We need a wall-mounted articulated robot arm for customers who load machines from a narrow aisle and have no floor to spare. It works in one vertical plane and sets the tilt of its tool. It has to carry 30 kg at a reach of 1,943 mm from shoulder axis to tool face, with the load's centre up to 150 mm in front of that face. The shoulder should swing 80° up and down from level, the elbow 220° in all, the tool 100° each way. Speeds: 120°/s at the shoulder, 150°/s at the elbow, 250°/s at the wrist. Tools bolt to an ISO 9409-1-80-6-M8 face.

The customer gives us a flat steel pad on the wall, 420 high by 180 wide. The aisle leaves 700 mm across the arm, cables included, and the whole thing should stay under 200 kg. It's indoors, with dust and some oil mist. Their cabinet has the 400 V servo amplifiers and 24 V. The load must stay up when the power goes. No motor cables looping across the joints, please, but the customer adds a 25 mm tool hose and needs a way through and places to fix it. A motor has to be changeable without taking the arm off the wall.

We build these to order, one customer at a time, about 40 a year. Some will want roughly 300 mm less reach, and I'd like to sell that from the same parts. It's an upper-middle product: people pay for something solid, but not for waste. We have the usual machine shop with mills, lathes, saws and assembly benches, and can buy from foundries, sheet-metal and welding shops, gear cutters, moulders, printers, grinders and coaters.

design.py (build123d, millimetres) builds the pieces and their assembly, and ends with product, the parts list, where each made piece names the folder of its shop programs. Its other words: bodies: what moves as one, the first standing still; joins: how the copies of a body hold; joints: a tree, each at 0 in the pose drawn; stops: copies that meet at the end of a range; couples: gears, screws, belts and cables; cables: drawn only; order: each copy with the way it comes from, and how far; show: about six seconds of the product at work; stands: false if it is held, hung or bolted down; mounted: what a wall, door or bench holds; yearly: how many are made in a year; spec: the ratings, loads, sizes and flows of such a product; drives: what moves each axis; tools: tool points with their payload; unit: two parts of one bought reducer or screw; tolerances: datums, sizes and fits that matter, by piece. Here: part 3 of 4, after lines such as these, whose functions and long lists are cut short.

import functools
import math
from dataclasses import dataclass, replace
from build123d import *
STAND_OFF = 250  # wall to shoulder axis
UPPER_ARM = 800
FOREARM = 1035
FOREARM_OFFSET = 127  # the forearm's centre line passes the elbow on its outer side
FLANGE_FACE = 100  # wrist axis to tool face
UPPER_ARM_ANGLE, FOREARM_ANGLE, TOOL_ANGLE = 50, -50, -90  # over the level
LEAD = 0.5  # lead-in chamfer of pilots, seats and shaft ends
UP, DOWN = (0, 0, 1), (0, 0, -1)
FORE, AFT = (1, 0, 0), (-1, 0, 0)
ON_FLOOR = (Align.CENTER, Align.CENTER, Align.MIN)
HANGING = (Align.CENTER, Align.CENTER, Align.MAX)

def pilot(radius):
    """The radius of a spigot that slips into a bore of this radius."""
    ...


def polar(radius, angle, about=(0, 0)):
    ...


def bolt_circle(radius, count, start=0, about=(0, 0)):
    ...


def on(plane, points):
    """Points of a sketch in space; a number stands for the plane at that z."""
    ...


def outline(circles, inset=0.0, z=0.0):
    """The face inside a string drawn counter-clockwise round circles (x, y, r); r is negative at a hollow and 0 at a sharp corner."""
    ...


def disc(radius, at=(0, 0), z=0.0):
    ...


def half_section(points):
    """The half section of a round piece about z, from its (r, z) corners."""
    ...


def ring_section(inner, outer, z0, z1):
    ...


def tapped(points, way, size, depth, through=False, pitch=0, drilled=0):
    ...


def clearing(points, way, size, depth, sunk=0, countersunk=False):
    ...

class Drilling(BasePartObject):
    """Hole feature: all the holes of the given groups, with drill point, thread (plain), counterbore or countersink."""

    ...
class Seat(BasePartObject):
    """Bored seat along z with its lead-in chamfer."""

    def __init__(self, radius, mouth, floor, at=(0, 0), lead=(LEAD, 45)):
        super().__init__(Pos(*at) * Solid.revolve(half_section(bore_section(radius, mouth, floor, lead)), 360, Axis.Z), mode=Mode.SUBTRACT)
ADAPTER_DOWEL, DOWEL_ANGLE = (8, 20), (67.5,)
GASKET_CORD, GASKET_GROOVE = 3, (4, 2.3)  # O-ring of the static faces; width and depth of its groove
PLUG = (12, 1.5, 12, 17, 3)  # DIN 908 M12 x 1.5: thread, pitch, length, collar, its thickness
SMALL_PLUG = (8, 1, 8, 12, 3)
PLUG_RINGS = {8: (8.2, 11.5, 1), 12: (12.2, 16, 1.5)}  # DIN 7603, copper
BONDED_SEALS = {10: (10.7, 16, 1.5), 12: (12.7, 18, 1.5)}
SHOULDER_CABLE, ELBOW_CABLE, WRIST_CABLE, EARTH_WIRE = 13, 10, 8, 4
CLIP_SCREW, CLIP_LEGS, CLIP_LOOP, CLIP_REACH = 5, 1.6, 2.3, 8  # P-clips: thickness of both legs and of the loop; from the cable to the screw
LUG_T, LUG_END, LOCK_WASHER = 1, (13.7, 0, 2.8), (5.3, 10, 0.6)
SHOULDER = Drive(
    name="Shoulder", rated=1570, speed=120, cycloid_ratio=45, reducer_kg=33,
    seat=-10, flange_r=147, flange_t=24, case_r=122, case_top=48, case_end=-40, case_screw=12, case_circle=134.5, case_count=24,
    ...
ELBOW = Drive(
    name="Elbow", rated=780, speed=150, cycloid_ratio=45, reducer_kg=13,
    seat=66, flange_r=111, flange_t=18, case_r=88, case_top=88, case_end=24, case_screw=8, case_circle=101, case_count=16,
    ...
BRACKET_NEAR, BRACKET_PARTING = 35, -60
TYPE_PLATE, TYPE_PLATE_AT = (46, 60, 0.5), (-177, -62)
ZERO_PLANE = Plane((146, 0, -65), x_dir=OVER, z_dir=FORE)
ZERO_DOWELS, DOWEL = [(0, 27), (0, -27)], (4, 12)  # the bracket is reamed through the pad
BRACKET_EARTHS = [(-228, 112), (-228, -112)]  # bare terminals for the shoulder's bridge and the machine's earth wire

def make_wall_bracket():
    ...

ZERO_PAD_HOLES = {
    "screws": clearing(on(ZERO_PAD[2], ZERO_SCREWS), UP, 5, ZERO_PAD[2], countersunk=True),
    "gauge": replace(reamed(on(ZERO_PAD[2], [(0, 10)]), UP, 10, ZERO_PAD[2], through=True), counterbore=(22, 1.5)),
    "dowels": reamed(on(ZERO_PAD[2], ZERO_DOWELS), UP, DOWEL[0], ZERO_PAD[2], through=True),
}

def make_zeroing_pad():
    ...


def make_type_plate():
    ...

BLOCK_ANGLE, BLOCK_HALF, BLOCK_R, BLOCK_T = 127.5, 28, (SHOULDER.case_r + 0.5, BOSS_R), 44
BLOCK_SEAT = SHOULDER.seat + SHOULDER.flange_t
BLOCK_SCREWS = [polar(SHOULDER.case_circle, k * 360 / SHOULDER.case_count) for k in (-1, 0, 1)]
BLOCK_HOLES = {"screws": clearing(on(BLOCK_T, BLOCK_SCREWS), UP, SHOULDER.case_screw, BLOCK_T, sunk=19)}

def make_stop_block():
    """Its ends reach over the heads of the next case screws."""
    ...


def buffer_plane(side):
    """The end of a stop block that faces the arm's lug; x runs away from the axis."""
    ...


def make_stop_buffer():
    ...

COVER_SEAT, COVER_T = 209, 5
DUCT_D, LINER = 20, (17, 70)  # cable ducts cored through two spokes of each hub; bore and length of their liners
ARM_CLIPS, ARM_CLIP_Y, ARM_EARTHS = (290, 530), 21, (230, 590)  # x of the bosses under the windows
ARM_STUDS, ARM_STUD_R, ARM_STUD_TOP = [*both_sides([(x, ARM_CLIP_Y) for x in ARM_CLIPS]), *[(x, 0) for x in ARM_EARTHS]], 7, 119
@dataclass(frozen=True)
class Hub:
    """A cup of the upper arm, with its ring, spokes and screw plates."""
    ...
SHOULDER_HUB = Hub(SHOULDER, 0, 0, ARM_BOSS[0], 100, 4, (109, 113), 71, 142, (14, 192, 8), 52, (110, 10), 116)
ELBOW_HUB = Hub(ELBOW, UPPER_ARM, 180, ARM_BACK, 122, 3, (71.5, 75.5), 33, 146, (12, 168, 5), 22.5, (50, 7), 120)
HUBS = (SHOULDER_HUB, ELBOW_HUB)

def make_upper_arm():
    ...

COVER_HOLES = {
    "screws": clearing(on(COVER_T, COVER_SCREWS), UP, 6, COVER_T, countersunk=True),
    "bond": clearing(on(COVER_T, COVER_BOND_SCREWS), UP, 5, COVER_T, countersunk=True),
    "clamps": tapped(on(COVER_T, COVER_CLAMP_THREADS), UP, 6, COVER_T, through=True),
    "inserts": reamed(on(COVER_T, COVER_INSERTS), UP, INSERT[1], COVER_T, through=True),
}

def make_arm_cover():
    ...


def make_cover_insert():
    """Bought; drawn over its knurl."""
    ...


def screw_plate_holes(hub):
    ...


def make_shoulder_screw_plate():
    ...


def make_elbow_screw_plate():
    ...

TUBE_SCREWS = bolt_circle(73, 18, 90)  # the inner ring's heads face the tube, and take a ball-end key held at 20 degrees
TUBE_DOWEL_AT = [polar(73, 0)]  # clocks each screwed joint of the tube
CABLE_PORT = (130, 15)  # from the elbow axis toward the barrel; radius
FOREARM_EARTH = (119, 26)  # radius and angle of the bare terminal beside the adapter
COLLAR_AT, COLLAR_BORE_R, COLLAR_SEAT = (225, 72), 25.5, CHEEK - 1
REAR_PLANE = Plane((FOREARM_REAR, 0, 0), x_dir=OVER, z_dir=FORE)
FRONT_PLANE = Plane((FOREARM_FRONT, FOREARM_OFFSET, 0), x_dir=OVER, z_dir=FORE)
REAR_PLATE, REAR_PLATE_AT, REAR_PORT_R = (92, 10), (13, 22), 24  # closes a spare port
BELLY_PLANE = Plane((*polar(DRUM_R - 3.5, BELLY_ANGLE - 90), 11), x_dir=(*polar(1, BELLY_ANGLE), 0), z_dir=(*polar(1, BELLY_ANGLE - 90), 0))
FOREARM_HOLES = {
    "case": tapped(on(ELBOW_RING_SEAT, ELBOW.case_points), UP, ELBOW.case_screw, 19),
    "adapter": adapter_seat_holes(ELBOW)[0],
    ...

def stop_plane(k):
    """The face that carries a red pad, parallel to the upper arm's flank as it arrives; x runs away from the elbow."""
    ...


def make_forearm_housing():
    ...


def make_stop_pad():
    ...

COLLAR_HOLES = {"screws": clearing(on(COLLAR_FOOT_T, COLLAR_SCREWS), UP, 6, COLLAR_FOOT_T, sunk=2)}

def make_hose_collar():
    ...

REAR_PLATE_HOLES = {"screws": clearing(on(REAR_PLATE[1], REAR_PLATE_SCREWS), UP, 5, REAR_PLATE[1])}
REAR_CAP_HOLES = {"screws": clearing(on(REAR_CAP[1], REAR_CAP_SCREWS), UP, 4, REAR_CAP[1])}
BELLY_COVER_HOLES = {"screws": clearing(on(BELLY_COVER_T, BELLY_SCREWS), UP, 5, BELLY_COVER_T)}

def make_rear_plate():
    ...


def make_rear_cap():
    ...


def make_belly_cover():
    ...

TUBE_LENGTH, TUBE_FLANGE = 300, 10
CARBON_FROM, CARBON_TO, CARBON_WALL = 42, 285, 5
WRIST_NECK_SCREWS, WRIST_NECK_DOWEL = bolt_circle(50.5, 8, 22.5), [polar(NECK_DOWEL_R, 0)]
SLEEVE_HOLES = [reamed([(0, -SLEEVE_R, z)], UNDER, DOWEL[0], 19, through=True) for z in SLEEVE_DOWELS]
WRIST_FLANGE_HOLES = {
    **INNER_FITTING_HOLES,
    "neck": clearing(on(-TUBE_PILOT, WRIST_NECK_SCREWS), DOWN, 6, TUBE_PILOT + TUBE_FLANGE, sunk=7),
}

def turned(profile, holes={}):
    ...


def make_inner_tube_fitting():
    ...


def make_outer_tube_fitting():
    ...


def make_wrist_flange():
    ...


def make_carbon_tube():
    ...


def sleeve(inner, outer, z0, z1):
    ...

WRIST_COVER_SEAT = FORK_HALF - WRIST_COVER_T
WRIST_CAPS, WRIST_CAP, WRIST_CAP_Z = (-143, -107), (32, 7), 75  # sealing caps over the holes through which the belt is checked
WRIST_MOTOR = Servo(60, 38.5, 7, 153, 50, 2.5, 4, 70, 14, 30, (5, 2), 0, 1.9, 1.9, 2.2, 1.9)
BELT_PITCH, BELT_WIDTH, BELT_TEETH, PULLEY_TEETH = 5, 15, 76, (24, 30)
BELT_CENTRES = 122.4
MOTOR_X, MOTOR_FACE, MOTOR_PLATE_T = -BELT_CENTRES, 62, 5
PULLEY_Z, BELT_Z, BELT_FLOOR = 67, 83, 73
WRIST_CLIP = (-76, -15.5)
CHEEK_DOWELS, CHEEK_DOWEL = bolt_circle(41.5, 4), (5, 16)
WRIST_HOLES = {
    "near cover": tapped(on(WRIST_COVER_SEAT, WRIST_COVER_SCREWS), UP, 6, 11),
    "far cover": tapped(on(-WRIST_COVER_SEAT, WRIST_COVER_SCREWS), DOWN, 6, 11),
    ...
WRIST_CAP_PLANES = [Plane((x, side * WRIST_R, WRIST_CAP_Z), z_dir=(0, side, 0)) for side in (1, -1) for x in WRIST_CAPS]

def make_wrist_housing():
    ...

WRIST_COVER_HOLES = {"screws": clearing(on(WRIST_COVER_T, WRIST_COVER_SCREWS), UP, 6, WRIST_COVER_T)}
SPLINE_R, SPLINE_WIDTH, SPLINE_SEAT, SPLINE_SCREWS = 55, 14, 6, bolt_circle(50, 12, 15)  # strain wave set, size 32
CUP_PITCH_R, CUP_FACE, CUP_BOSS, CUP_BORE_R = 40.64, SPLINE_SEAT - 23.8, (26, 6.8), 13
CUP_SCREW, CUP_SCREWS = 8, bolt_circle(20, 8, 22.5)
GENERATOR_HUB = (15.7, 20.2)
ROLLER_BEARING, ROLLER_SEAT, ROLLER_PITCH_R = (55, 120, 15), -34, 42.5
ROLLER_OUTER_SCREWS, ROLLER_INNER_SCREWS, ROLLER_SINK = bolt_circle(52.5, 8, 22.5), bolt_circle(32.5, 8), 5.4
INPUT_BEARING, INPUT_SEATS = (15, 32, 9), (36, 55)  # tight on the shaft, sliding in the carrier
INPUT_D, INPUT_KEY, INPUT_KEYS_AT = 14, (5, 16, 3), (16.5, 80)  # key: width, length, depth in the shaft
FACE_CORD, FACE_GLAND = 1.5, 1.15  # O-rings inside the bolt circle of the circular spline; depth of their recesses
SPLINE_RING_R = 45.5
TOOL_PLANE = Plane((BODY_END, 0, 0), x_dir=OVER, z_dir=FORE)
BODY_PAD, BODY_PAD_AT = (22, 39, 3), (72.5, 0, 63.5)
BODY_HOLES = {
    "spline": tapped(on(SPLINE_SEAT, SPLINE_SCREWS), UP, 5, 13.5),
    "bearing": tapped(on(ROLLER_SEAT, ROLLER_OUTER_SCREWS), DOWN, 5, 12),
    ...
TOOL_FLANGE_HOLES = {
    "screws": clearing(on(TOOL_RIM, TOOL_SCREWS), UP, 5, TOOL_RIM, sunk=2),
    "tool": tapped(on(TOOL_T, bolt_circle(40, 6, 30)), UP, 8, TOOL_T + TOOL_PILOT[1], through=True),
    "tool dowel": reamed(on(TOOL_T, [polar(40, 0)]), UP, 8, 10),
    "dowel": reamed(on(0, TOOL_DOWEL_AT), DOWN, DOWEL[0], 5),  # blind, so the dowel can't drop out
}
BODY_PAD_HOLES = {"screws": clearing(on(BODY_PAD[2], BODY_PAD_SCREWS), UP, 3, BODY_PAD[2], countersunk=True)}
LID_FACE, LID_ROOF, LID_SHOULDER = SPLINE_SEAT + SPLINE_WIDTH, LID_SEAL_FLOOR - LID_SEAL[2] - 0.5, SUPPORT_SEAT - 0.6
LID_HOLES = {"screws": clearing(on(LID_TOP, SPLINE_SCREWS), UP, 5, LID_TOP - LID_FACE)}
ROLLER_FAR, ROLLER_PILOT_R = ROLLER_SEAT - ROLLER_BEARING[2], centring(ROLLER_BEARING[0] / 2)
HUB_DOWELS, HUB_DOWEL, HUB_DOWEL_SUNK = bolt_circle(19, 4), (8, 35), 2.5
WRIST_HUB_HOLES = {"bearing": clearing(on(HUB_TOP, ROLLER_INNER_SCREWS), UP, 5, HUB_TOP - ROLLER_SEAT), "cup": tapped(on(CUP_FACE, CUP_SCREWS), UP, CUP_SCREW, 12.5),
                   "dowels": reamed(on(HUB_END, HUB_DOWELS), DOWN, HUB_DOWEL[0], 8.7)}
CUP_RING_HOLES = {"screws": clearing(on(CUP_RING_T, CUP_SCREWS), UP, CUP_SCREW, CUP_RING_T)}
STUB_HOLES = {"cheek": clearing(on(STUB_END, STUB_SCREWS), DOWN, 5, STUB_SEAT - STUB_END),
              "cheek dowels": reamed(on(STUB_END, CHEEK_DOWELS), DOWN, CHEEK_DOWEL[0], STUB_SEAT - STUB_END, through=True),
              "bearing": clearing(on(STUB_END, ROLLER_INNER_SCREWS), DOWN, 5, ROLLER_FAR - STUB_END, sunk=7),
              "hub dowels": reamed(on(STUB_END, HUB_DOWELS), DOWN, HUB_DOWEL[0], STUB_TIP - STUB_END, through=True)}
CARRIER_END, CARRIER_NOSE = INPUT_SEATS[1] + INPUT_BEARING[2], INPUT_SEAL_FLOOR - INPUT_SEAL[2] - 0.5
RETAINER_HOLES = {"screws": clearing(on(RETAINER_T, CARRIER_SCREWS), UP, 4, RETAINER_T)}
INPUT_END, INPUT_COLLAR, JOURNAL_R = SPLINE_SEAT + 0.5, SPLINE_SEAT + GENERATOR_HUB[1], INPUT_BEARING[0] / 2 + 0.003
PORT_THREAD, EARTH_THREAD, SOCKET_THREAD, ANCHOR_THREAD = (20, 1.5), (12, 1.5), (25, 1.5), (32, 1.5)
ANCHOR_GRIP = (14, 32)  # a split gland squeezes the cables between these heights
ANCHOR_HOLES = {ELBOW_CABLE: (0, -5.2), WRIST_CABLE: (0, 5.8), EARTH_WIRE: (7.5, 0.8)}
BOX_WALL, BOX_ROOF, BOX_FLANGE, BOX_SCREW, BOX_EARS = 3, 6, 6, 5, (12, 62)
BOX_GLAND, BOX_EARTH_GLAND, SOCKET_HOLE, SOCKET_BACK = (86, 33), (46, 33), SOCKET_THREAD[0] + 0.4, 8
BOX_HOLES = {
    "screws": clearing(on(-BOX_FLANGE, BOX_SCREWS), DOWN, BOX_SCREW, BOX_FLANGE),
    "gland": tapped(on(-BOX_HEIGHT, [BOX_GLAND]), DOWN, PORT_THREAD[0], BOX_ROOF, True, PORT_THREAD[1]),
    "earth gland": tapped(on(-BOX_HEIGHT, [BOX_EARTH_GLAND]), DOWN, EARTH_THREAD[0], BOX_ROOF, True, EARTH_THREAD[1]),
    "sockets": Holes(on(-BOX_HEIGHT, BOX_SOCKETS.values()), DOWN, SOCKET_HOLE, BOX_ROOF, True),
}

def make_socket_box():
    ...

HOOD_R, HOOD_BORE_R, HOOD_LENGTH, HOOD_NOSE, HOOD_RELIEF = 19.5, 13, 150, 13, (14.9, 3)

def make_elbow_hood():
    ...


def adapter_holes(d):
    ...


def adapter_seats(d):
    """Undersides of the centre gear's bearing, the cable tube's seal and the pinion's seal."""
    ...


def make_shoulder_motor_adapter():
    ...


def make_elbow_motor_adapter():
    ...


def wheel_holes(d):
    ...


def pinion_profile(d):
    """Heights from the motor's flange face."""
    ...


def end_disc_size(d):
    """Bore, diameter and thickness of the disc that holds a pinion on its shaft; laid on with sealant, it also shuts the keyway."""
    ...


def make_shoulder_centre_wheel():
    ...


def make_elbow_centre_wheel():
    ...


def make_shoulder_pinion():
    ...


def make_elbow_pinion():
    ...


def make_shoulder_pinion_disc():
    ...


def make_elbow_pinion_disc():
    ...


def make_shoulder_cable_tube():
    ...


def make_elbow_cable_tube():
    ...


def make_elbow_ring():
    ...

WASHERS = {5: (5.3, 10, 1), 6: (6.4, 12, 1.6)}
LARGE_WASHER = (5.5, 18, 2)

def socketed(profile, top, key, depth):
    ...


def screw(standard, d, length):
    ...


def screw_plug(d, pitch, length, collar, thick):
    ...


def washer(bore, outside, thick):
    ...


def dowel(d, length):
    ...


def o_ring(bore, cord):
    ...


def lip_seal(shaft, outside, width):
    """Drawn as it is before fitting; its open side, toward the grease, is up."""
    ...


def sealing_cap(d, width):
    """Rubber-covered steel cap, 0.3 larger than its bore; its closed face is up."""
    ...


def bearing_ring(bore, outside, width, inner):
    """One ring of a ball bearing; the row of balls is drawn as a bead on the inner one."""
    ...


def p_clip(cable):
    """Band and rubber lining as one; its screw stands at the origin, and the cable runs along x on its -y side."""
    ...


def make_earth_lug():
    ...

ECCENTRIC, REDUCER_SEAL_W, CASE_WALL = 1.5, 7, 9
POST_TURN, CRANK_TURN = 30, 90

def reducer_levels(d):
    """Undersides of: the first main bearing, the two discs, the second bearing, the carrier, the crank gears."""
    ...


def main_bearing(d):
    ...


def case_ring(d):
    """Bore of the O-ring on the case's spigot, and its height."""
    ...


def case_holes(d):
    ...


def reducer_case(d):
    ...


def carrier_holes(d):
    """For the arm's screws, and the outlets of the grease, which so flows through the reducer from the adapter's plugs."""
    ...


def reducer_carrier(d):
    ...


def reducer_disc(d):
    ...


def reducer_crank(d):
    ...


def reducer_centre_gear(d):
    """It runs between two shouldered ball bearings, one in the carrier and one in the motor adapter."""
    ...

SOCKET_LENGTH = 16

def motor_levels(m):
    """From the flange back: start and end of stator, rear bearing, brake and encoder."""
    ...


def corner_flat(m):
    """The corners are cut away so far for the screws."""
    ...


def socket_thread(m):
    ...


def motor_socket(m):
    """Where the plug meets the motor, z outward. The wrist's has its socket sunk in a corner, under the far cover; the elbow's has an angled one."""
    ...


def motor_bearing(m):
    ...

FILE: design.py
def motor_case(m):
    stator, rear, brake, encoder = motor_levels(m)
    inner, (journal, seat, width) = 0.42 * m.flange, motor_bearing(m)
    with BuildPart() as case:
        with BuildSketch():
            Rectangle(m.flange, m.flange)
            Circle(m.corner, mode=Mode.INTERSECT)
        extrude(amount=-m.length)
        with BuildSketch(Plane.XY.offset(-m.plate)):
            with PolarLocations(corner_flat(m), 4, 45):
                Rectangle(m.flange, m.flange, align=(Align.MIN, Align.CENTER))
        extrude(amount=-m.length, mode=Mode.SUBTRACT)
        Cylinder(pilot(m.pilot / 2), m.pilot_length, align=ON_FLOOR)
        with Locations(motor_socket(m)):
            Cylinder(plug_size(m)[0] / 2, SOCKET_LENGTH + 2, align=HANGING)
        if m is ELBOW.motor:
            with Locations(motor_socket(m).origin + Vector(0, 0, SOCKET_LENGTH / 2)):
                Box(plug_size(m)[0] - 2, 12, SOCKET_LENGTH - 2, align=(Align.CENTER, Align.MIN, Align.MIN))
        revolve(half_section([(0, m.pilot_length), (journal / 2 + 0.5, m.pilot_length), (journal / 2 + 0.5, -4), (seat / 2, -4), (seat / 2, -4 - width), (inner, -4 - width),
                              (inner, rear[0]), (seat / 2, rear[0]), (seat / 2, rear[1]), (inner, rear[1]), (inner, 4 - m.length), (0, 4 - m.length)]), Axis.Z, mode=Mode.SUBTRACT)
        Drilling(clearing(on(0, m.holes()), UP, m.screw, m.plate), socket_thread(m))
    return case.part


def motor_stator(m):
    stator = motor_levels(m)[0]
    return sleeve(0.26 * m.flange, 0.42 * m.flange, stator[1], stator[0])


def motor_brake(m):
    brake = motor_levels(m)[2]
    return sleeve(m.shaft / 2 + 3.5, 0.42 * m.flange, brake[1], brake[0])


def motor_encoder(m):
    return sleeve(5.5, 0.25 * m.flange, 4 - m.length, motor_levels(m)[3][0])


def rotor_holes(m):
    return {"end": tapped([(0, 0, m.shaft_length)], UP, m.end_screw, 2.2 * m.end_screw)} if m.end_screw else {}


def motor_rotor(m):
    stator, _, brake, encoder = motor_levels(m)
    r, journal, magnets = m.shaft / 2 - 0.005, m.shaft / 2 + 3, 0.26 * m.flange - 0.7
    shoulder = m.pilot_length + (1 if m.end_screw else 0.5)
    with BuildPart() as rotor:
        add(turned(([(5, encoder[1]), (5, brake[1]), (journal, brake[1]), (journal, stator[1]), (magnets, stator[1]), (magnets, stator[0]), (journal, stator[0]),
                     (journal, shoulder), (r, shoulder), (r, m.shaft_length, LEAD)], []), rotor_holes(m)))
        with BuildSketch(Plane.YZ.offset(r - 2)):
            with Locations((0, (m.shaft_length + shoulder) / 2)):
                SlotOverall(m.shaft_length - shoulder - 6, m.key[0], rotation=90)
        extrude(amount=m.key[1] + 2)
    return rotor.part


def plug_size(m):
    """Diameter, length, and the length of its coupling thread. The slim ones pass the ducts' liners."""
    return (27, 48, 10) if m is SHOULDER.motor else (16, 28, 4)


def motor_plug(m):
    d, length, thread = plug_size(m)
    return turned(([(d / 2 - 2, -thread, LEAD), (d / 2 - 2, 0), (d / 2, 0), (d / 2, 0.4 * length, 1), (d / 2 - 1.5, 0.4 * length), (d / 2 - 1.5, length, 2)], []))


def hexagon(across_flats, z0, z1):
    return Solid.extrude(Face(Wire.make_polygon(on(z0, bolt_circle(across_flats / math.sqrt(3), 6)))), (0, 0, z1 - z0))


def make_panel_socket():
    """M23 hybrid socket; it comes through the wall from inside with its cable on, and its collar bears on z = 0."""
    r, top = SOCKET_THREAD[0] / 2, 30
    with BuildPart() as socket:
        revolve(half_section([(0, -SOCKET_BACK), (9, -SOCKET_BACK, 1), (9, -3), (15, -3), (15, 0), (r, 0), (r, 14, 0.6), (11.5, 14), (11.5, top, 0.6),
                              (9.5, top), (9.5, top - 12), (0, top - 12)]), Axis.Z)
        with Locations((0, 0, top - 12)):
            with PolarLocations(5.5, 8):
                Cylinder(0.8, 8, align=ON_FLOOR)
        with Locations((9.5, 0, top - 12)):  # keying rib
            Box(2, 2, 11, align=ON_FLOOR)
    return socket.part


SOCKET_NUT = (30, 4)


def make_socket_nut():
    with BuildPart() as nut:
        add(hexagon(SOCKET_NUT[0], 0, SOCKET_NUT[1]))
        Cylinder(SOCKET_THREAD[0] / 2, SOCKET_NUT[1], align=ON_FLOOR, mode=Mode.SUBTRACT)
    return nut.part


LINE_SOCKET = 14  # height
LINE_SOCKET_THREAD = replace(socket_thread(WRIST_MOTOR), points=[(0, 0, LINE_SOCKET)], way=UP)


def make_wrist_cable_socket():
    """M12 hybrid socket on the forearm's own lead; it is screwed in before that lead is plugged in at the wrist."""
    with BuildPart() as socket:
        revolve(half_section([(0, -8), (PORT_THREAD[0] / 2, -8, 0.6), (PORT_THREAD[0] / 2, 0), (8, 0), (8, LINE_SOCKET), (0, LINE_SOCKET)]), Axis.Z)
        add(hexagon(22, 0, 5))
        Drilling(LINE_SOCKET_THREAD)
    return socket.part


def gland(thread, across_flats, height, holes):
    """Body, cap nut and rubber insert as one, with a hole for each cable."""
    r = across_flats / 2 - 1
    with BuildPart() as body:
        revolve(half_section([(0, -8), (thread / 2, -8, 0.6), (thread / 2, 0), (r, 0), (r, height, height / 8), (0, height)]), Axis.Z)
        add([hexagon(across_flats, 0, height / 4), hexagon(across_flats, 0.4 * height, 0.75 * height)])
        for cable, at in holes.items():
            extrude(disc(cable / 2 + 0.1, at, -8), height + 8, mode=Mode.SUBTRACT)
        if len(holes) > 1:
            extrude(disc(HOOD_BORE_R, z=-8), ANCHOR_GRIP[0] + 8, mode=Mode.SUBTRACT)
    return body.part


CABLE_GLAND = (PORT_THREAD[0], 24, 24, {SHOULDER_CABLE: (0, 0)})
EARTH_GLAND = (EARTH_THREAD[0], 14, 18, {EARTH_WIRE: (0, 0)})
ANCHOR_GLAND = (ANCHOR_THREAD[0], 36, ANCHOR_GRIP[1], ANCHOR_HOLES)


def make_duct_liner():
    """Drawn as it is before fitting, with both mouths eased."""
    return turned(([(DUCT_D / 2 + 0.15, z) for z in (0, LINER[1])], [(LINER[0] / 2, z, 1) for z in (0, LINER[1])]))


# ---------------------------------------------------------------- bought: the wrist's reducer, roller bearing, belt and pulleys


def make_circular_spline():
    return turned(([(SPLINE_R - 0.01, SPLINE_SEAT, 1), (SPLINE_R - 0.01, SPLINE_SEAT + SPLINE_WIDTH, 1)], [(CUP_PITCH_R + 0.1, SPLINE_SEAT), (CUP_PITCH_R + 0.1, SPLINE_SEAT + SPLINE_WIDTH)]),
                  {"screws": clearing(on(SPLINE_SEAT + SPLINE_WIDTH, SPLINE_SCREWS), UP, 5, SPLINE_WIDTH)})


def make_flexspline():
    r, top, (boss, thick) = CUP_PITCH_R - 0.3, SPLINE_SEAT + SPLINE_WIDTH, CUP_BOSS
    return turned(([(boss, CUP_FACE), (boss, CUP_FACE + 0.5), (r - 0.5, CUP_FACE + 0.5, 3.5), (r - 0.5, SPLINE_SEAT - 1), (r, SPLINE_SEAT), (r, top)],
                   [(CUP_BORE_R, CUP_FACE), (CUP_BORE_R, CUP_FACE + thick), (boss, CUP_FACE + thick), (boss, CUP_FACE + 1.2), (r - 1.1, CUP_FACE + 1.2, 3.2), (r - 1.1, top)]),
                  {"screws": clearing(on(CUP_FACE + thick, CUP_SCREWS), UP, CUP_SCREW, thick)})


def make_wave_generator():
    hub, top = GENERATOR_HUB[0], SPLINE_SEAT + SPLINE_WIDTH - 0.3
    with BuildPart() as plug:
        revolve(half_section([(INPUT_D / 2, SPLINE_SEAT), (CUP_PITCH_R - 1.5, SPLINE_SEAT), (CUP_PITCH_R - 1.5, top), (hub, top),
                              (hub, SPLINE_SEAT + GENERATOR_HUB[1]), (INPUT_D / 2, SPLINE_SEAT + GENERATOR_HUB[1])]), Axis.Z)
        revolve(ring_section(31, 35.6, top - 7, top), Axis.Z, mode=Mode.SUBTRACT)
        with Locations((0, 0, top - 6)):
            with PolarLocations(33.3, 23):
                Sphere(2.8)
        with Locations((0, 0, SPLINE_SEAT)):
            Box(INPUT_D / 2 + 2.3, INPUT_KEY[0] + 0.04, GENERATOR_HUB[1], align=(Align.MIN, Align.CENTER, Align.MIN), mode=Mode.SUBTRACT)
        Seat(INPUT_D / 2, INPUT_COLLAR, INPUT_COLLAR - 3, lead=(1, 30))
        with BuildSketch(Plane.YZ):  # lead-in of the keyway
            with Locations((0, INPUT_COLLAR)):
                RegularPolygon(INPUT_KEY[0] / 2 + 1, 4)
        extrude(amount=INPUT_D / 2 + 2.3, mode=Mode.SUBTRACT)
    return plug.part


ROLLER_HOLES = {"outer": clearing(on(ROLLER_FAR, ROLLER_OUTER_SCREWS), DOWN, 5, ROLLER_BEARING[2], sunk=ROLLER_SINK),
                "inner": tapped(on(ROLLER_SEAT, ROLLER_INNER_SCREWS), UP, 5, ROLLER_BEARING[2], through=True)}


def roller_ring(inner):
    """The row of crossed rollers is drawn as a ridge on the inner ring."""
    mid, roller, r = (ROLLER_SEAT + ROLLER_FAR) / 2, 4.2, ROLLER_PITCH_R + (-0.25 if inner else 0.25)
    track = [(r, ROLLER_FAR), (r, mid - roller), (r + roller + 0.25 * inner, mid), (r, mid + roller), (r, ROLLER_SEAT)]
    rim = [(ROLLER_BEARING[0 if inner else 1] / 2, z, 0.7) for z in (ROLLER_FAR, ROLLER_SEAT)]
    return turned((track, rim) if inner else (rim, track), {"screws": ROLLER_HOLES["inner" if inner else "outer"]})


BELT_BACK, BELT_LAND, BELT_TOOTH = 1.17, 0.57, [(0.58, 1.94), (1.07, 1.61), (1.44, 0.97), (1.8, 0)]  # HTD 5M
PULLEY_R = [n * BELT_PITCH / (2 * math.pi) for n in PULLEY_TEETH]
BELT_LEAN = math.asin((PULLEY_R[0] - PULLEY_R[1]) / BELT_CENTRES)
BELT_RUN = BELT_CENTRES * math.cos(BELT_LEAN)
PULLEY_TURNS = [math.degrees(math.pi / 2 - BELT_LEAN + BELT_PITCH / 2 / PULLEY_R[0]) % (360 / PULLEY_TEETH[0]),
                math.degrees(math.pi / 2 - BELT_LEAN - (BELT_PITCH / 2 - BELT_RUN) / PULLEY_R[1]) % (360 / PULLEY_TEETH[1])]
PULLEY_HUB, PULLEY_FLANGE, PULLEY_FACE = 6, 1.5, 17
PULLEY_SET_SCREW = tapped([(-INPUT_D / 2 - 6, 0, BELT_Z - PULLEY_Z)], AFT, 5, 6, through=True)


def belt_point(s, out):
    """The point s along the belt, clockwise from the top of the motor's pulley, and out from its pitch line."""
    (r1, r2), a = PULLEY_R, BELT_LEAN
    wrap = r2 * (math.pi - 2 * a)
    if s < BELT_RUN:
        return MOTOR_X + (r1 + out) * math.sin(a) + s * math.cos(a), (r1 + out) * math.cos(a) - s * math.sin(a)
    if s < BELT_RUN + wrap:
        return polar(r2 + out, math.degrees(math.pi / 2 - a - (s - BELT_RUN) / r2))
    s -= BELT_RUN + wrap
    if s < BELT_RUN:
        return (r2 + out) * math.sin(a) - s * math.cos(a), -(r2 + out) * math.cos(a) - s * math.sin(a)
    return polar(r1 + out, math.degrees(a - math.pi / 2 - (s - BELT_RUN) / r1), (MOTOR_X, 0))


def make_timing_belt():
    tooth = [(-u, h) for u, h in BELT_TOOTH[::-1]] + BELT_TOOTH
    inside = [belt_point((k + 0.5) * BELT_PITCH + u, -BELT_LAND - h) for k in range(BELT_TEETH) for u, h in tooth]
    with BuildPart() as belt:
        extrude(outline([(MOTOR_X, 0, PULLEY_R[0] + BELT_BACK), (0, 0, PULLEY_R[1] + BELT_BACK)]), BELT_WIDTH / 2, both=True)
        extrude(Face(Wire.make_polygon(inside)), BELT_WIDTH, both=True, mode=Mode.SUBTRACT)
    return belt.part


def pulley(k):
    """The motor's has two flanges, which guide the belt; the input's has none, so that the belt slides onto it."""
    r, teeth_from = PULLEY_R[k] - BELT_LAND, PULLEY_HUB + PULLEY_FLANGE
    top = teeth_from + PULLEY_FACE + PULLEY_FLANGE
    with BuildPart() as wheel:
        revolve(half_section([(INPUT_D / 2, 0), (14, 0), (14, PULLEY_HUB), (r, PULLEY_HUB), (r, top, LEAD), (INPUT_D / 2, top)]), Axis.Z)
        with BuildSketch(Plane.XY.offset(PULLEY_HUB)):
            with PolarLocations(r + 0.5, PULLEY_TEETH[k]):
                SlotOverall(5.4, 3.3)
        extrude(amount=top, mode=Mode.SUBTRACT)
        if k == 0:
            for z in (PULLEY_HUB, top - PULLEY_FLANGE):
                revolve(ring_section(14, r + 2.2, z, z + PULLEY_FLANGE), Axis.Z)
        Box(INPUT_D / 2 + 2.3, INPUT_KEY[0], top, align=(Align.MIN, Align.CENTER, Align.MIN), mode=Mode.SUBTRACT)
        extrude(Plane((0, 0, BELT_Z - PULLEY_Z), z_dir=AFT) * disc(PULLEY_SET_SCREW.thread / 2), r + 1, mode=Mode.SUBTRACT)
    return wheel.part


def make_set_screw(d=5, length=6):
    return socketed([(0, -length), (d / 2, -length, 0.7), (d / 2, 0, 0.3), (0, 0)], 0, d / 2, length / 2)


# ---------------------------------------------------------------- where things stand

FLIP = Rot(180, 0, 0)
WRIST_POINT = polar(FOREARM_OFFSET, FOREARM_ANGLE + 90, polar(FOREARM, FOREARM_ANGLE, polar(UPPER_ARM, UPPER_ARM_ANGLE)))
BRACKET_AT = Pos(STAND_OFF, 0, FLANGE_FACE - WRIST_POINT[1]) * Rot(90, 0, 0)  # heights count from the tool's face
ARM_AT = BRACKET_AT * Rot(0, 0, UPPER_ARM_ANGLE)
FOREARM_AT = ARM_AT * Pos(UPPER_ARM, 0, 0) * Rot(0, 0, FOREARM_ANGLE - UPPER_ARM_ANGLE)
TUBE_AT = FOREARM_AT * FRONT_PLANE.location
TUBE_END_AT = TUBE_AT * Pos(0, 0, TUBE_LENGTH)
WRIST_AT = FOREARM_AT * Pos(FOREARM, FOREARM_OFFSET, 0)
BODY_AT = WRIST_AT * Rot(0, 0, TOOL_ANGLE - FOREARM_ANGLE)
TOOL_AT = BODY_AT * TOOL_PLANE.location
INPUT_AT = WRIST_AT * Rot(0, 0, PULLEY_TURNS[1])
WRIST_MOTOR_AT = WRIST_AT * Pos(MOTOR_X, 0, MOTOR_FACE) * Rot(0, 0, 45)
WRIST_ROTOR_AT = WRIST_AT * Pos(MOTOR_X, 0, MOTOR_FACE) * Rot(0, 0, PULLEY_TURNS[0])
PULLEYS_AT = (WRIST_ROTOR_AT * Pos(0, 0, PULLEY_Z - MOTOR_FACE), INPUT_AT * Pos(0, 0, PULLEY_Z))
COVER_AT = ARM_AT * Pos(0, 0, COVER_SEAT)
COLLAR_ON = FOREARM_AT * Pos(*COLLAR_AT, COLLAR_SEAT)
REAR_PLATE_ON = FOREARM_AT * REAR_PLANE.location * Pos(*REAR_PLATE_AT) * FLIP
REAR_CAP_ON = FOREARM_AT * REAR_PLANE.location * Pos(FOREARM_OFFSET, 0) * FLIP
BELLY_COVER_ON = FOREARM_AT * BELLY_PLANE.location
ZERO_PAD_ON = BRACKET_AT * ZERO_PLANE.location
BODY_PAD_ON = BODY_AT * Pos(BODY_PAD_AT)
WRIST_COVERS_ON = (WRIST_AT * Pos(0, 0, WRIST_COVER_SEAT), WRIST_AT * FLIP * Pos(0, 0, WRIST_COVER_SEAT))
CUP_RING_ON = WRIST_AT * Pos(0, 0, CUP_FACE + CUP_BOSS[1])

RETAINER_ON = WRIST_AT * Pos(0, 0, CARRIER_END)
BLOCKS_ON = [BRACKET_AT * Rot(0, 0, side * BLOCK_ANGLE) * Pos(0, 0, BLOCK_SEAT) for side in (1, -1)]


@dataclass(frozen=True)
class Stand:
    """The places of a drive's pieces."""
    hub: Hub
    case: Location

    def __getattr__(self, size):
        return getattr(self.hub.drive, size)

    @property
    def output(self):
        return ARM_AT * self.hub.place

    @property
    def adapter(self):
        return self.case * Rot(0, 0, self.motor_turn)

    @property
    def servo(self):
        return self.adapter * Pos(*self.motor_at, self.motor_face)

    @property
    def hood(self):
        return self.adapter * Pos(0, 0, self.outside)

    @property
    def end_disc(self):
        return self.servo * Pos(0, 0, pinion_profile(self)[0][-1][1])

    @property
    def end_washer(self):
        return self.end_disc * Pos(0, 0, end_disc_size(self.hub.drive)[2])

    @property
    def anchor(self):
        """The gland that holds the cables fast, z outward."""
        return self.hood * Pos(0, 0, -HOOD_LENGTH * (self.hub is ELBOW_HUB)) * Rot(0, 180, 0)

    @property
    def inner_gear_bearing(self):
        return Pos(0, 0, reducer_levels(self)[3])

    @property
    def gear_bearing(self):
        return self.adapter * Pos(0, 0, adapter_seats(self)[0])


AT_SHOULDER, AT_ELBOW = Stand(SHOULDER_HUB, BRACKET_AT), Stand(ELBOW_HUB, FOREARM_AT)
LINE_SOCKET_ON = AT_ELBOW.hood * Pos(CABLE_PORT[0], 0, 0) * FLIP
LINE_PLUG_ON = LINE_SOCKET_ON * Pos(0, 0, LINE_SOCKET)


def seats(frame, holes, rise=0.0):
    return [frame * seat for seat in holes.seats(rise)]


def motor_bearings_at(m, frame):
    return [frame * Pos(0, 0, z) for z in (-4 - motor_bearing(m)[2], motor_levels(m)[1][1])]


def under_a_block(seat):
    return any((seat.position - (at * Pos(*p)).position).length < 1 for at in BLOCKS_ON for p in BLOCK_SCREWS)


def drive_places(s):
    d = s.hub.drive
    first, discs, second, _, _ = reducer_levels(d)
    plates = [s.output * Rot(0, 0, turn) * Pos(0, 0, s.hub.floor) for turn in (0, 120, 240)]
    bearings = [Pos(0, 0, z) for z in (first, second)]
    return {f"{d.name} {name}": places for name, places in {
        "reducer disc": [s.output * Pos(side * ECCENTRIC, 0, z) for side, z in zip((1, -1), discs)],
        "reducer crank": [s.output * Pos(*at) for at in bolt_circle(d.crank_r, 3, CRANK_TURN)],
        "main bearing inner ring": [s.output * at for at in bearings],
        "main bearing outer ring": [s.case * at for at in bearings],
        "case screw": [at for at in seats(s.case, case_holes(d)) if not under_a_block(at)],
        "wheel screw": seats(s.adapter, wheel_holes(d)["screws"]),
        "screw plate": plates,
        "output screw": [seat for at in plates for seat in seats(at, screw_plate_holes(s.hub)["screws"])],
        "adapter screw": seats(s.adapter, adapter_holes(d)["screws"]),
        "adapter dowel": [s.adapter * Pos(*at, d.far - ADAPTER_DOWEL[1] / 2) for at in d.adapter_points(0, DOWEL_ANGLE)],
        "sealing ring": seats(s.adapter, adapter_holes(d)["plugs"]),
        "grease plug": seats(s.adapter, adapter_holes(d)["plugs"], PLUG_RINGS[PLUG[0]][2]),
        "motor screw": seats(s.adapter, adapter_holes(d)["motor"], d.motor.plate),
        "motor bearing inner ring": motor_bearings_at(d.motor, s.servo),
        "motor bearing outer ring": motor_bearings_at(d.motor, s.servo),
        "pinion screw": [s.end_washer * Pos(0, 0, BONDED_SEALS[d.motor.end_screw][2])],
        "outlet ring": seats(s.output, carrier_holes(d)["outlets"]),
        "outlet plug": seats(s.output, carrier_holes(d)["outlets"], PLUG_RINGS[SMALL_PLUG[0]][2]),
    }.items()}


CLIPS_ON = {
    ELBOW_CABLE: [ARM_AT * Pos(x, -ARM_CLIP_Y, ARM_STUD_TOP) * Rot(0, 0, 180) for x in ARM_CLIPS],
    WRIST_CABLE: [*[ARM_AT * Pos(x, ARM_CLIP_Y, ARM_STUD_TOP) for x in ARM_CLIPS], WRIST_AT * Pos(*WRIST_CLIP, -BELT_FLOOR) * Rot(0, 180, 0)],
}
# Each earth terminal is a bare face of a casting; the serrated washer lies between it and the lug
EARTH_SEATS = [BRACKET_AT * Pos(*BRACKET_EARTHS[0], SHOULDER.far) * FLIP,
               *[ARM_AT * Pos(x, 0, ARM_STUD_TOP) * Rot(0, 0, turn) for x, turn in zip(ARM_EARTHS, (180, 0))],
               FOREARM_AT * Rot(0, 0, FOREARM_EARTH[1]) * Pos(FOREARM_EARTH[0], 0, ELBOW.far) * Rot(180, 0, 90),
               BRACKET_AT * Pos(*BRACKET_EARTHS[1], SHOULDER.far) * FLIP]
LUGS_ON = [at * Pos(0, 0, LOCK_WASHER[2]) for at in EARTH_SEATS[:4]]

PLACES = {
    **drive_places(AT_SHOULDER),
    **drive_places(AT_ELBOW),
    "Stop block": BLOCKS_ON,
    "Stop buffer": [BRACKET_AT * buffer_plane(side).location for side in (1, -1)],
    "Stop block screw": [seat for at in BLOCKS_ON for seat in seats(at, BLOCK_HOLES["screws"])],
    "Shoulder hood screw": seats(AT_SHOULDER.hood, BOX_HOLES["screws"]),
    "Shoulder cable gland": seats(AT_SHOULDER.hood, BOX_HOLES["gland"]),
    "Earth gland": seats(AT_SHOULDER.hood, BOX_HOLES["earth gland"]),
    "Panel socket": seats(AT_SHOULDER.hood, BOX_HOLES["sockets"], -BOX_ROOF),
    "Socket nut": seats(AT_SHOULDER.hood, BOX_HOLES["sockets"]),
    "Anchor gland": [AT_SHOULDER.anchor, AT_ELBOW.anchor],
    "Duct liner": [ARM_AT * hub.duct_plane(side).offset(-3.5).location for hub in HUBS for side in (1, -1)],
    "Elbow cable clip": CLIPS_ON[ELBOW_CABLE],
    "Wrist cable clip": CLIPS_ON[WRIST_CABLE],
    "Clip screw": [at * Pos(0, 0, CLIP_LEGS) for clips in CLIPS_ON.values() for at in clips],
    "Earth lug": LUGS_ON,
    "Earth washer": EARTH_SEATS,
    "Earth screw": [*[at * Pos(0, 0, LUG_T) for at in LUGS_ON], EARTH_SEATS[4] * Pos(0, 0, LOCK_WASHER[2])],
    "Zeroing pad screw": seats(ZERO_PAD_ON, ZERO_PAD_HOLES["screws"]),
    "Zeroing pad dowel": seats(ZERO_PAD_ON, ZERO_PAD_HOLES["dowels"], -DOWEL[1]),
    "Arm cover screw": seats(COVER_AT, COVER_HOLES["screws"]),
    "Cover insert": seats(COVER_AT, COVER_HOLES["inserts"]),
    "Cover plug": [seat for name in ("clamps", "inserts") for seat in seats(COVER_AT, COVER_HOLES[name])],
    "Forearm plug": seats(FOREARM_AT, FOREARM_HOLES["pad middle"]),
    "Earth bond screw": seats(COVER_AT, COVER_HOLES["bond"]),
    "Stop pad": [FOREARM_AT * stop_plane(k).location for k in (0, 1)],
    "Collar screw": seats(COLLAR_ON, COLLAR_HOLES["screws"]),
    "Purge sealing ring": seats(FOREARM_AT, FOREARM_HOLES["purge"]),
    "Purge plug": seats(FOREARM_AT, FOREARM_HOLES["purge"], PLUG_RINGS[PLUG[0]][2]),
    "Rear plate screw": seats(REAR_PLATE_ON, REAR_PLATE_HOLES["screws"]),
    "Rear cap screw": seats(REAR_CAP_ON, REAR_CAP_HOLES["screws"]),
    "Belly cover screw": seats(BELLY_COVER_ON, BELLY_COVER_HOLES["screws"]),
    "Tube dowel": [frame * Pos(*at[0], z) for frame, at, z in ((TUBE_AT, TUBE_DOWEL_AT, -7), (TUBE_END_AT, TUBE_DOWEL_AT, -7), (TUBE_END_AT, WRIST_NECK_DOWEL, TUBE_FLANGE - 5))],
    "Sleeve dowel": [seat for hole in SLEEVE_HOLES for seat in seats(TUBE_AT, hole, CARBON_WALL - 0.5 - DOWEL[1])],
    "Inner tube screw": [TUBE_AT * Pos(*at, TUBE_FLANGE) for at in TUBE_SCREWS],
    "Outer tube screw": [TUBE_END_AT * Pos(*at, TUBE_FLANGE) for at in TUBE_SCREWS],
    "Neck screw": seats(TUBE_END_AT, WRIST_FLANGE_HOLES["neck"]),
    "Wrist cap": [WRIST_AT * plane.offset(1 - WRIST_CAP[1]).location for plane in WRIST_CAP_PLANES],
    "Wrist cover": WRIST_COVERS_ON,
    "Wrist cover washer": [seat for at in WRIST_COVERS_ON for seat in seats(at, WRIST_COVER_HOLES["screws"])],
    "Wrist cover screw": [seat for at in WRIST_COVERS_ON for seat in seats(at, WRIST_COVER_HOLES["screws"], WASHERS[6][2])],
    "Motor plate washer": seats(WRIST_AT, WRIST_HOLES["motor plate"], MOTOR_PLATE_T),
    "Motor plate screw": seats(WRIST_AT, WRIST_HOLES["motor plate"], MOTOR_PLATE_T + WASHERS[5][2]),
    "Wrist motor screw": [WRIST_MOTOR_AT * Pos(*at, -WRIST_MOTOR.plate) * FLIP for at in WRIST_MOTOR.holes()],
    "Wrist motor bearing inner ring": motor_bearings_at(WRIST_MOTOR, WRIST_MOTOR_AT),
    "Wrist motor bearing outer ring": motor_bearings_at(WRIST_MOTOR, WRIST_MOTOR_AT),
    "Pulley set screw": [seat for at in PULLEYS_AT for seat in seats(at, PULLEY_SET_SCREW)],
    "Input bearing inner ring": [WRIST_AT * Pos(0, 0, z) for z in INPUT_SEATS],
    "Input bearing outer ring": [WRIST_AT * Pos(0, 0, z) for z in INPUT_SEATS],
    "Input key": [INPUT_AT * Pos(INPUT_D / 2 - INPUT_KEY[2], 0, z) for z in INPUT_KEYS_AT],
    "Generator screw": [INPUT_AT * Pos(0, 0, SPLINE_SEAT - LARGE_WASHER[2]) * FLIP],
    "Carrier screw": seats(RETAINER_ON, RETAINER_HOLES["screws"]),
    "Hub screw": seats(WRIST_AT, WRIST_HUB_HOLES["bearing"]),
    "Flexspline screw": seats(CUP_RING_ON, CUP_RING_HOLES["screws"]),
    "Stub screw": seats(WRIST_AT, STUB_HOLES["bearing"]),
    "Cheek screw": seats(WRIST_AT, STUB_HOLES["cheek"]),
    "Hub dowel": seats(WRIST_AT, STUB_HOLES["hub dowels"], -HUB_DOWEL_SUNK - HUB_DOWEL[1]),
    "Cheek dowel": seats(WRIST_AT, STUB_HOLES["cheek dowels"], -CHEEK_DOWEL[1]),
    "Roller bearing screw": seats(BODY_AT, ROLLER_HOLES["outer"]),
    "Lid screw": seats(BODY_AT, LID_HOLES["screws"]),
    "Spline O-ring": [BODY_AT * Pos(0, 0, z) for z in (SPLINE_SEAT - FACE_GLAND / 2, LID_FACE + FACE_GLAND / 2)],
    "Body sealing ring": [seat for name in ("plugs", "port") for seat in seats(BODY_AT, BODY_HOLES[name])],
    "Body plug": [seat for name in ("plugs", "port") for seat in seats(BODY_AT, BODY_HOLES[name], PLUG_RINGS[SMALL_PLUG[0]][2])],
    "Body pad screw": seats(BODY_PAD_ON, BODY_PAD_HOLES["screws"]),
    "Tool flange screw": seats(TOOL_AT, TOOL_FLANGE_HOLES["screws"]),
}

# The black screws are class 12.9, the bright ones A2-70. All but the earth screws are set with medium thread locker, which also seals the roller bearing's holes.
# The dowels are set in the wrist's stub with retaining compound. The flat covers and the socket box are laid on a sealing compound that doesn't set.
CAP, BUTTON, SUNK = "ISO4762", "ISO7380", "ISO10642"
SCREWS = {
    "Shoulder case screw": (CAP, SHOULDER.case_screw, 45), "Elbow case screw": (CAP, ELBOW.case_screw, 40),
    "Shoulder wheel screw": (CAP, SHOULDER.wheel_screw, 25), "Elbow wheel screw": (CAP, ELBOW.wheel_screw, 20),
    "Shoulder output screw": (CAP, SHOULDER.output_screw, 50), "Elbow output screw": (CAP, ELBOW.output_screw, 30),
    "Shoulder adapter screw": (CAP, SHOULDER.adapter_screw, 45), "Elbow adapter screw": (CAP, ELBOW.adapter_screw, 35),
    "Shoulder motor screw": (CAP, SHOULDER.motor.screw, 25), "Elbow motor screw": (CAP, ELBOW.motor.screw, 20),
    "Shoulder pinion screw": (CAP, SHOULDER.motor.end_screw, 30), "Elbow pinion screw": (CAP, ELBOW.motor.end_screw, 25),
    "Shoulder hood screw": (CAP, BOX_SCREW, 16), "Stop block screw": (CAP, SHOULDER.case_screw, 70),
    "Zeroing pad screw": (SUNK, 5, 12), "Arm cover screw": (SUNK, 6, 16), "Earth bond screw": (SUNK, 5, 16),
    "Collar screw": (CAP, 6, 20), "Rear plate screw": (CAP, 5, 16), "Rear cap screw": (BUTTON, 4, 8), "Belly cover screw": (BUTTON, 5, 12),
    "Inner tube screw": (CAP, 6, 20), "Outer tube screw": (CAP, 6, 20), "Neck screw": (CAP, 6, 20),
    "Wrist cover screw": (BUTTON, 6, 12), "Motor plate screw": (CAP, 5, 16), "Wrist motor screw": (CAP, WRIST_MOTOR.screw, 12),
    "Generator screw": (CAP, 5, 12), "Carrier screw": (CAP, 4, 14), "Hub screw": (CAP, 5, 16), "Flexspline screw": (CAP, CUP_SCREW, 20),
    "Stub screw": (CAP, 5, 25), "Cheek screw": (CAP, 5, 20), "Roller bearing screw": (CAP, 5, 20), "Lid screw": (CAP, 5, 50),
    "Body pad screw": (SUNK, 3, 8), "Tool flange screw": (CAP, 5, 12), "Clip screw": (CAP, CLIP_SCREW, 10), "Earth screw": (CAP, CLIP_SCREW, 10),
}
SPLINE_O_RING = (round(2 * (SPLINE_RING_R - FACE_CORD)), FACE_CORD)


def adapter_ring(d):
    return 2 * (d.room_r + 5) - GASKET_CORD, GASKET_CORD


if __name__ == "__main__":
    assembly = Compound(children=[
        BRACKET_AT * make_wall_bracket(),  # Wall bracket-1
        ZERO_PAD_ON * make_zeroing_pad(),  # Zeroing pad-1
        BRACKET_AT * Pos(*TYPE_PLATE_AT, BRACKET_NEAR) * make_type_plate(),  # Type plate-1
        *[at * screw(*SCREWS["Zeroing pad screw"]) for at in PLACES["Zeroing pad screw"]],  # Zeroing pad screw
        *[at * dowel(*DOWEL) for at in PLACES["Zeroing pad dowel"]],  # Zeroing pad dowel
        *[at * make_stop_block() for at in PLACES["Stop block"]],  # Stop block
        *[at * make_stop_buffer() for at in PLACES["Stop buffer"]],  # Stop buffer
        *[at * screw(*SCREWS["Stop block screw"]) for at in PLACES["Stop block screw"]],  # Stop block screw

        AT_SHOULDER.case * reducer_case(SHOULDER),  # Shoulder reducer case-1
        AT_SHOULDER.output * reducer_carrier(SHOULDER),  # Shoulder reducer carrier-1
        *[at * reducer_disc(SHOULDER) for at in PLACES["Shoulder reducer disc"]],  # Shoulder reducer disc
        *[at * reducer_crank(SHOULDER) for at in PLACES["Shoulder reducer crank"]],  # Shoulder reducer crank
        AT_SHOULDER.adapter * reducer_centre_gear(SHOULDER),  # Shoulder reducer centre gear-1
        AT_SHOULDER.adapter * AT_SHOULDER.inner_gear_bearing * bearing_ring(*SHOULDER.bearing, True),  # Shoulder centre bearing inner ring-1
        AT_SHOULDER.output * AT_SHOULDER.inner_gear_bearing * bearing_ring(*SHOULDER.bearing, False),  # Shoulder centre bearing outer ring-1
        *[at * washer(*PLUG_RINGS[SMALL_PLUG[0]]) for at in PLACES["Shoulder outlet ring"]],  # Shoulder outlet ring
        *[at * screw_plug(*SMALL_PLUG) for at in PLACES["Shoulder outlet plug"]],  # Shoulder outlet plug
        *[at * bearing_ring(*main_bearing(SHOULDER), True) for at in PLACES["Shoulder main bearing inner ring"]],  # Shoulder main bearing inner ring
        *[at * bearing_ring(*main_bearing(SHOULDER), False) for at in PLACES["Shoulder main bearing outer ring"]],  # Shoulder main bearing outer ring
        AT_SHOULDER.case * Pos(0, 0, SHOULDER.case_top) * FLIP * lip_seal(*main_bearing(SHOULDER)[:2], REDUCER_SEAL_W),  # Shoulder reducer seal-1
        AT_SHOULDER.case * Pos(0, 0, case_ring(SHOULDER)[1]) * o_ring(case_ring(SHOULDER)[0], GASKET_CORD),  # Shoulder case O-ring-1
        *[at * screw(*SCREWS["Shoulder case screw"]) for at in PLACES["Shoulder case screw"]],  # Shoulder case screw
        AT_SHOULDER.output * make_shoulder_cable_tube(),  # Shoulder cable tube-1
        *[at * make_shoulder_screw_plate() for at in PLACES["Shoulder screw plate"]],  # Shoulder screw plate
        *[at * screw(*SCREWS["Shoulder output screw"]) for at in PLACES["Shoulder output screw"]],  # Shoulder output screw
        AT_SHOULDER.output * Pos(0, 0, SHOULDER_HUB.cap_seat) * sealing_cap(*SHOULDER_HUB.cap),  # Shoulder hub cap-1
        AT_SHOULDER.adapter * make_shoulder_centre_wheel(),  # Shoulder centre wheel-1
        *[at * screw(*SCREWS["Shoulder wheel screw"]) for at in PLACES["Shoulder wheel screw"]],  # Shoulder wheel screw
        AT_SHOULDER.gear_bearing * bearing_ring(*SHOULDER.bearing, True),  # Shoulder gear bearing inner ring-1
        AT_SHOULDER.gear_bearing * bearing_ring(*SHOULDER.bearing, False),  # Shoulder gear bearing outer ring-1
        AT_SHOULDER.adapter * make_shoulder_motor_adapter(),  # Shoulder motor adapter-1
        AT_SHOULDER.adapter * Pos(SHOULDER.room_x, 0, SHOULDER.far - GASKET_GROOVE[1] / 2) * o_ring(*adapter_ring(SHOULDER)),  # Shoulder adapter O-ring-1
        AT_SHOULDER.adapter * Pos(0, 0, adapter_seats(SHOULDER)[1]) * lip_seal(*SHOULDER.seal),  # Shoulder tube seal-1
        AT_SHOULDER.adapter * Pos(*SHOULDER.motor_at, adapter_seats(SHOULDER)[2]) * lip_seal(*SHOULDER.pinion_seal),  # Shoulder pinion seal-1
        *[at * dowel(*ADAPTER_DOWEL) for at in PLACES["Shoulder adapter dowel"]],  # Shoulder adapter dowel
        *[at * screw(*SCREWS["Shoulder adapter screw"]) for at in PLACES["Shoulder adapter screw"]],  # Shoulder adapter screw
        *[at * washer(*PLUG_RINGS[PLUG[0]]) for at in PLACES["Shoulder sealing ring"]],  # Shoulder sealing ring
        *[at * screw_plug(*PLUG) for at in PLACES["Shoulder grease plug"]],  # Shoulder grease plug
        AT_SHOULDER.servo * motor_case(SHOULDER.motor),  # Shoulder motor case-1
        AT_SHOULDER.servo * motor_stator(SHOULDER.motor),  # Shoulder motor stator-1
        AT_SHOULDER.servo * motor_brake(SHOULDER.motor),  # Shoulder motor brake-1
        AT_SHOULDER.servo * motor_encoder(SHOULDER.motor),  # Shoulder motor encoder-1
        AT_SHOULDER.servo * motor_rotor(SHOULDER.motor),  # Shoulder motor rotor-1
        *[at * bearing_ring(*motor_bearing(SHOULDER.motor), True) for at in PLACES["Shoulder motor bearing inner ring"]],  # Shoulder motor bearing inner ring
        *[at * bearing_ring(*motor_bearing(SHOULDER.motor), False) for at in PLACES["Shoulder motor bearing outer ring"]],  # Shoulder motor bearing outer ring
        AT_SHOULDER.servo * motor_socket(SHOULDER.motor).location * motor_plug(SHOULDER.motor),  # Shoulder motor plug-1
        *[at * screw(*SCREWS["Shoulder motor screw"]) for at in PLACES["Shoulder motor screw"]],  # Shoulder motor screw
        AT_SHOULDER.servo * make_shoulder_pinion(),  # Shoulder pinion-1
        AT_SHOULDER.end_disc * make_shoulder_pinion_disc(),  # Shoulder pinion disc-1
        AT_SHOULDER.end_washer * washer(*BONDED_SEALS[SHOULDER.motor.end_screw]),  # Shoulder pinion washer-1
        *[at * screw(*SCREWS["Shoulder pinion screw"]) for at in PLACES["Shoulder pinion screw"]],  # Shoulder pinion screw
        *[at * screw(*SCREWS["Shoulder hood screw"]) for at in PLACES["Shoulder hood screw"]],  # Shoulder hood screw
        *[at * gland(*CABLE_GLAND) for at in PLACES["Shoulder cable gland"]],  # Shoulder cable gland
        *[at * gland(*EARTH_GLAND) for at in PLACES["Earth gland"]],  # Earth gland
        *[at * gland(*ANCHOR_GLAND) for at in PLACES["Anchor gland"]],  # Anchor gland
        AT_SHOULDER.hood * make_socket_box(),  # Socket box-1
        *[at * make_panel_socket() for at in PLACES["Panel socket"]],  # Panel socket
        *[at * make_socket_nut() for at in PLACES["Socket nut"]],  # Socket nut

        ARM_AT * make_upper_arm(),  # Upper arm-1
        COVER_AT * make_arm_cover(),  # Arm cover-1
        *[at * make_cover_insert() for at in PLACES["Cover insert"]],  # Cover insert
        *[at * make_set_screw(6, 5) for at in PLACES["Cover plug"]],  # Cover plug
        *[at * screw(*SCREWS["Arm cover screw"]) for at in PLACES["Arm cover screw"]],  # Arm cover screw
        *[at * screw(*SCREWS["Earth bond screw"]) for at in PLACES["Earth bond screw"]],  # Earth bond screw
        *[at * make_duct_liner() for at in PLACES["Duct liner"]],  # Duct liner
        *[at * p_clip(ELBOW_CABLE) for at in PLACES["Elbow cable clip"]],  # Elbow cable clip
        *[at * p_clip(WRIST_CABLE) for at in PLACES["Wrist cable clip"]],  # Wrist cable clip
        *[at * screw(*SCREWS["Clip screw"]) for at in PLACES["Clip screw"]],  # Clip screw
        *[at * make_earth_lug() for at in PLACES["Earth lug"]],  # Earth lug
        *[at * washer(*LOCK_WASHER) for at in PLACES["Earth washer"]],  # Earth washer
        *[at * screw(*SCREWS["Earth screw"]) for at in PLACES["Earth screw"]],  # Earth screw

        AT_ELBOW.case * reducer_case(ELBOW),  # Elbow reducer case-1
        AT_ELBOW.output * reducer_carrier(ELBOW),  # Elbow reducer carrier-1
        *[at * reducer_disc(ELBOW) for at in PLACES["Elbow reducer disc"]],  # Elbow reducer disc
        *[at * reducer_crank(ELBOW) for at in PLACES["Elbow reducer crank"]],  # Elbow reducer crank
        AT_ELBOW.adapter * reducer_centre_gear(ELBOW),  # Elbow reducer centre gear-1
        AT_ELBOW.adapter * AT_ELBOW.inner_gear_bearing * bearing_ring(*ELBOW.bearing, True),  # Elbow centre bearing inner ring-1
        AT_ELBOW.output * AT_ELBOW.inner_gear_bearing * bearing_ring(*ELBOW.bearing, False),  # Elbow centre bearing outer ring-1
        *[at * washer(*PLUG_RINGS[SMALL_PLUG[0]]) for at in PLACES["Elbow outlet ring"]],  # Elbow outlet ring
        *[at * screw_plug(*SMALL_PLUG) for at in PLACES["Elbow outlet plug"]],  # Elbow outlet plug
        *[at * bearing_ring(*main_bearing(ELBOW), True) for at in PLACES["Elbow main bearing inner ring"]],  # Elbow main bearing inner ring
        *[at * bearing_ring(*main_bearing(ELBOW), False) for at in PLACES["Elbow main bearing outer ring"]],  # Elbow main bearing outer ring
        AT_ELBOW.case * Pos(0, 0, ELBOW.case_top) * FLIP * lip_seal(*main_bearing(ELBOW)[:2], REDUCER_SEAL_W),  # Elbow reducer seal-1
        AT_ELBOW.case * Pos(0, 0, case_ring(ELBOW)[1]) * o_ring(case_ring(ELBOW)[0], GASKET_CORD),  # Elbow case O-ring-1
        *[at * screw(*SCREWS["Elbow case screw"]) for at in PLACES["Elbow case screw"]],  # Elbow case screw
        AT_ELBOW.output * make_elbow_cable_tube(),  # Elbow cable tube-1
        *[at * make_elbow_screw_plate() for at in PLACES["Elbow screw plate"]],  # Elbow screw plate
        *[at * screw(*SCREWS["Elbow output screw"]) for at in PLACES["Elbow output screw"]],  # Elbow output screw
        AT_ELBOW.output * Pos(0, 0, ELBOW_HUB.cap_seat) * sealing_cap(*ELBOW_HUB.cap),  # Elbow hub cap-1
        AT_ELBOW.adapter * make_elbow_centre_wheel(),  # Elbow centre wheel-1
        *[at * screw(*SCREWS["Elbow wheel screw"]) for at in PLACES["Elbow wheel screw"]],  # Elbow wheel screw
        AT_ELBOW.gear_bearing * bearing_ring(*ELBOW.bearing, True),  # Elbow gear bearing inner ring-1
        AT_ELBOW.gear_bearing * bearing_ring(*ELBOW.bearing, False),  # Elbow gear bearing outer ring-1
        AT_ELBOW.adapter * make_elbow_motor_adapter(),  # Elbow motor adapter-1
        AT_ELBOW.adapter * Pos(ELBOW.room_x, 0, ELBOW.far - GASKET_GROOVE[1] / 2) * o_ring(*adapter_ring(ELBOW)),  # Elbow adapter O-ring-1
        AT_ELBOW.adapter * Pos(0, 0, adapter_seats(ELBOW)[1]) * lip_seal(*ELBOW.seal),  # Elbow tube seal-1
        AT_ELBOW.adapter * Pos(*ELBOW.motor_at, adapter_seats(ELBOW)[2]) * lip_seal(*ELBOW.pinion_seal),  # Elbow pinion seal-1
        *[at * dowel(*ADAPTER_DOWEL) for at in PLACES["Elbow adapter dowel"]],  # Elbow adapter dowel
        *[at * screw(*SCREWS["Elbow adapter screw"]) for at in PLACES["Elbow adapter screw"]],  # Elbow adapter screw
        *[at * washer(*PLUG_RINGS[PLUG[0]]) for at in PLACES["Elbow sealing ring"]],  # Elbow sealing ring
        *[at * screw_plug(*PLUG) for at in PLACES["Elbow grease plug"]],  # Elbow grease plug
        AT_ELBOW.servo * motor_case(ELBOW.motor),  # Elbow motor case-1
        AT_ELBOW.servo * motor_stator(ELBOW.motor),  # Elbow motor stator-1
        AT_ELBOW.servo * motor_brake(ELBOW.motor),  # Elbow motor brake-1
        AT_ELBOW.servo * motor_encoder(ELBOW.motor),  # Elbow motor encoder-1
        AT_ELBOW.servo * motor_rotor(ELBOW.motor),  # Elbow motor rotor-1
        *[at * bearing_ring(*motor_bearing(ELBOW.motor), True) for at in PLACES["Elbow motor bearing inner ring"]],  # Elbow motor bearing inner ring
        *[at * bearing_ring(*motor_bearing(ELBOW.motor), False) for at in PLACES["Elbow motor bearing outer ring"]],  # Elbow motor bearing outer ring
        AT_ELBOW.servo * motor_socket(ELBOW.motor).location * motor_plug(ELBOW.motor),  # Elbow motor plug-1
        *[at * screw(*SCREWS["Elbow motor screw"]) for at in PLACES["Elbow motor screw"]],  # Elbow motor screw
        AT_ELBOW.servo * make_elbow_pinion(),  # Elbow pinion-1
        AT_ELBOW.end_disc * make_elbow_pinion_disc(),  # Elbow pinion disc-1
        AT_ELBOW.end_washer * washer(*BONDED_SEALS[ELBOW.motor.end_screw]),  # Elbow pinion washer-1
        *[at * screw(*SCREWS["Elbow pinion screw"]) for at in PLACES["Elbow pinion screw"]],  # Elbow pinion screw
        AT_ELBOW.hood * FLIP * make_elbow_hood(),  # Elbow hood-1
        LINE_SOCKET_ON * make_wrist_cable_socket(),  # Wrist cable socket-1
        LINE_PLUG_ON * motor_plug(WRIST_MOTOR),  # Wrist cable plug-1
        FOREARM_AT * make_elbow_ring(),  # Elbow ring-1

        FOREARM_AT * make_forearm_housing(),  # Forearm housing-1
        *[at * make_stop_pad() for at in PLACES["Stop pad"]],  # Stop pad
        COLLAR_ON * make_hose_collar(),  # Hose collar-1
        *[at * screw(*SCREWS["Collar screw"]) for at in PLACES["Collar screw"]],  # Collar screw
        *[at * washer(*PLUG_RINGS[PLUG[0]]) for at in PLACES["Purge sealing ring"]],  # Purge sealing ring
        *[at * screw_plug(*PLUG) for at in PLACES["Purge plug"]],  # Purge plug
        *[at * make_set_screw(8, 10) for at in PLACES["Forearm plug"]],  # Forearm plug
        REAR_PLATE_ON * make_rear_plate(),  # Rear plate-1
        *[at * screw(*SCREWS["Rear plate screw"]) for at in PLACES["Rear plate screw"]],  # Rear plate screw
        REAR_CAP_ON * make_rear_cap(),  # Rear cap-1
        *[at * screw(*SCREWS["Rear cap screw"]) for at in PLACES["Rear cap screw"]],  # Rear cap screw
        BELLY_COVER_ON * make_belly_cover(),  # Belly cover-1
        *[at * screw(*SCREWS["Belly cover screw"]) for at in PLACES["Belly cover screw"]],  # Belly cover screw

        TUBE_AT * make_inner_tube_fitting(),  # Inner tube fitting-1
        TUBE_AT * make_carbon_tube(),  # Carbon tube-1
        TUBE_AT * make_outer_tube_fitting(),  # Outer tube fitting-1
        TUBE_END_AT * make_wrist_flange(),  # Wrist flange-1
        *[at * dowel(*DOWEL) for at in PLACES["Tube dowel"]],  # Tube dowel
        *[at * dowel(*DOWEL) for at in PLACES["Sleeve dowel"]],  # Sleeve dowel
        *[at * screw(*SCREWS["Inner tube screw"]) for at in PLACES["Inner tube screw"]],  # Inner tube screw
        *[at * screw(*SCREWS["Outer tube screw"]) for at in PLACES["Outer tube screw"]],  # Outer tube screw
        *[at * screw(*SCREWS["Neck screw"]) for at in PLACES["Neck screw"]],  # Neck screw

        WRIST_AT * make_wrist_housing(),  # Wrist housing-1
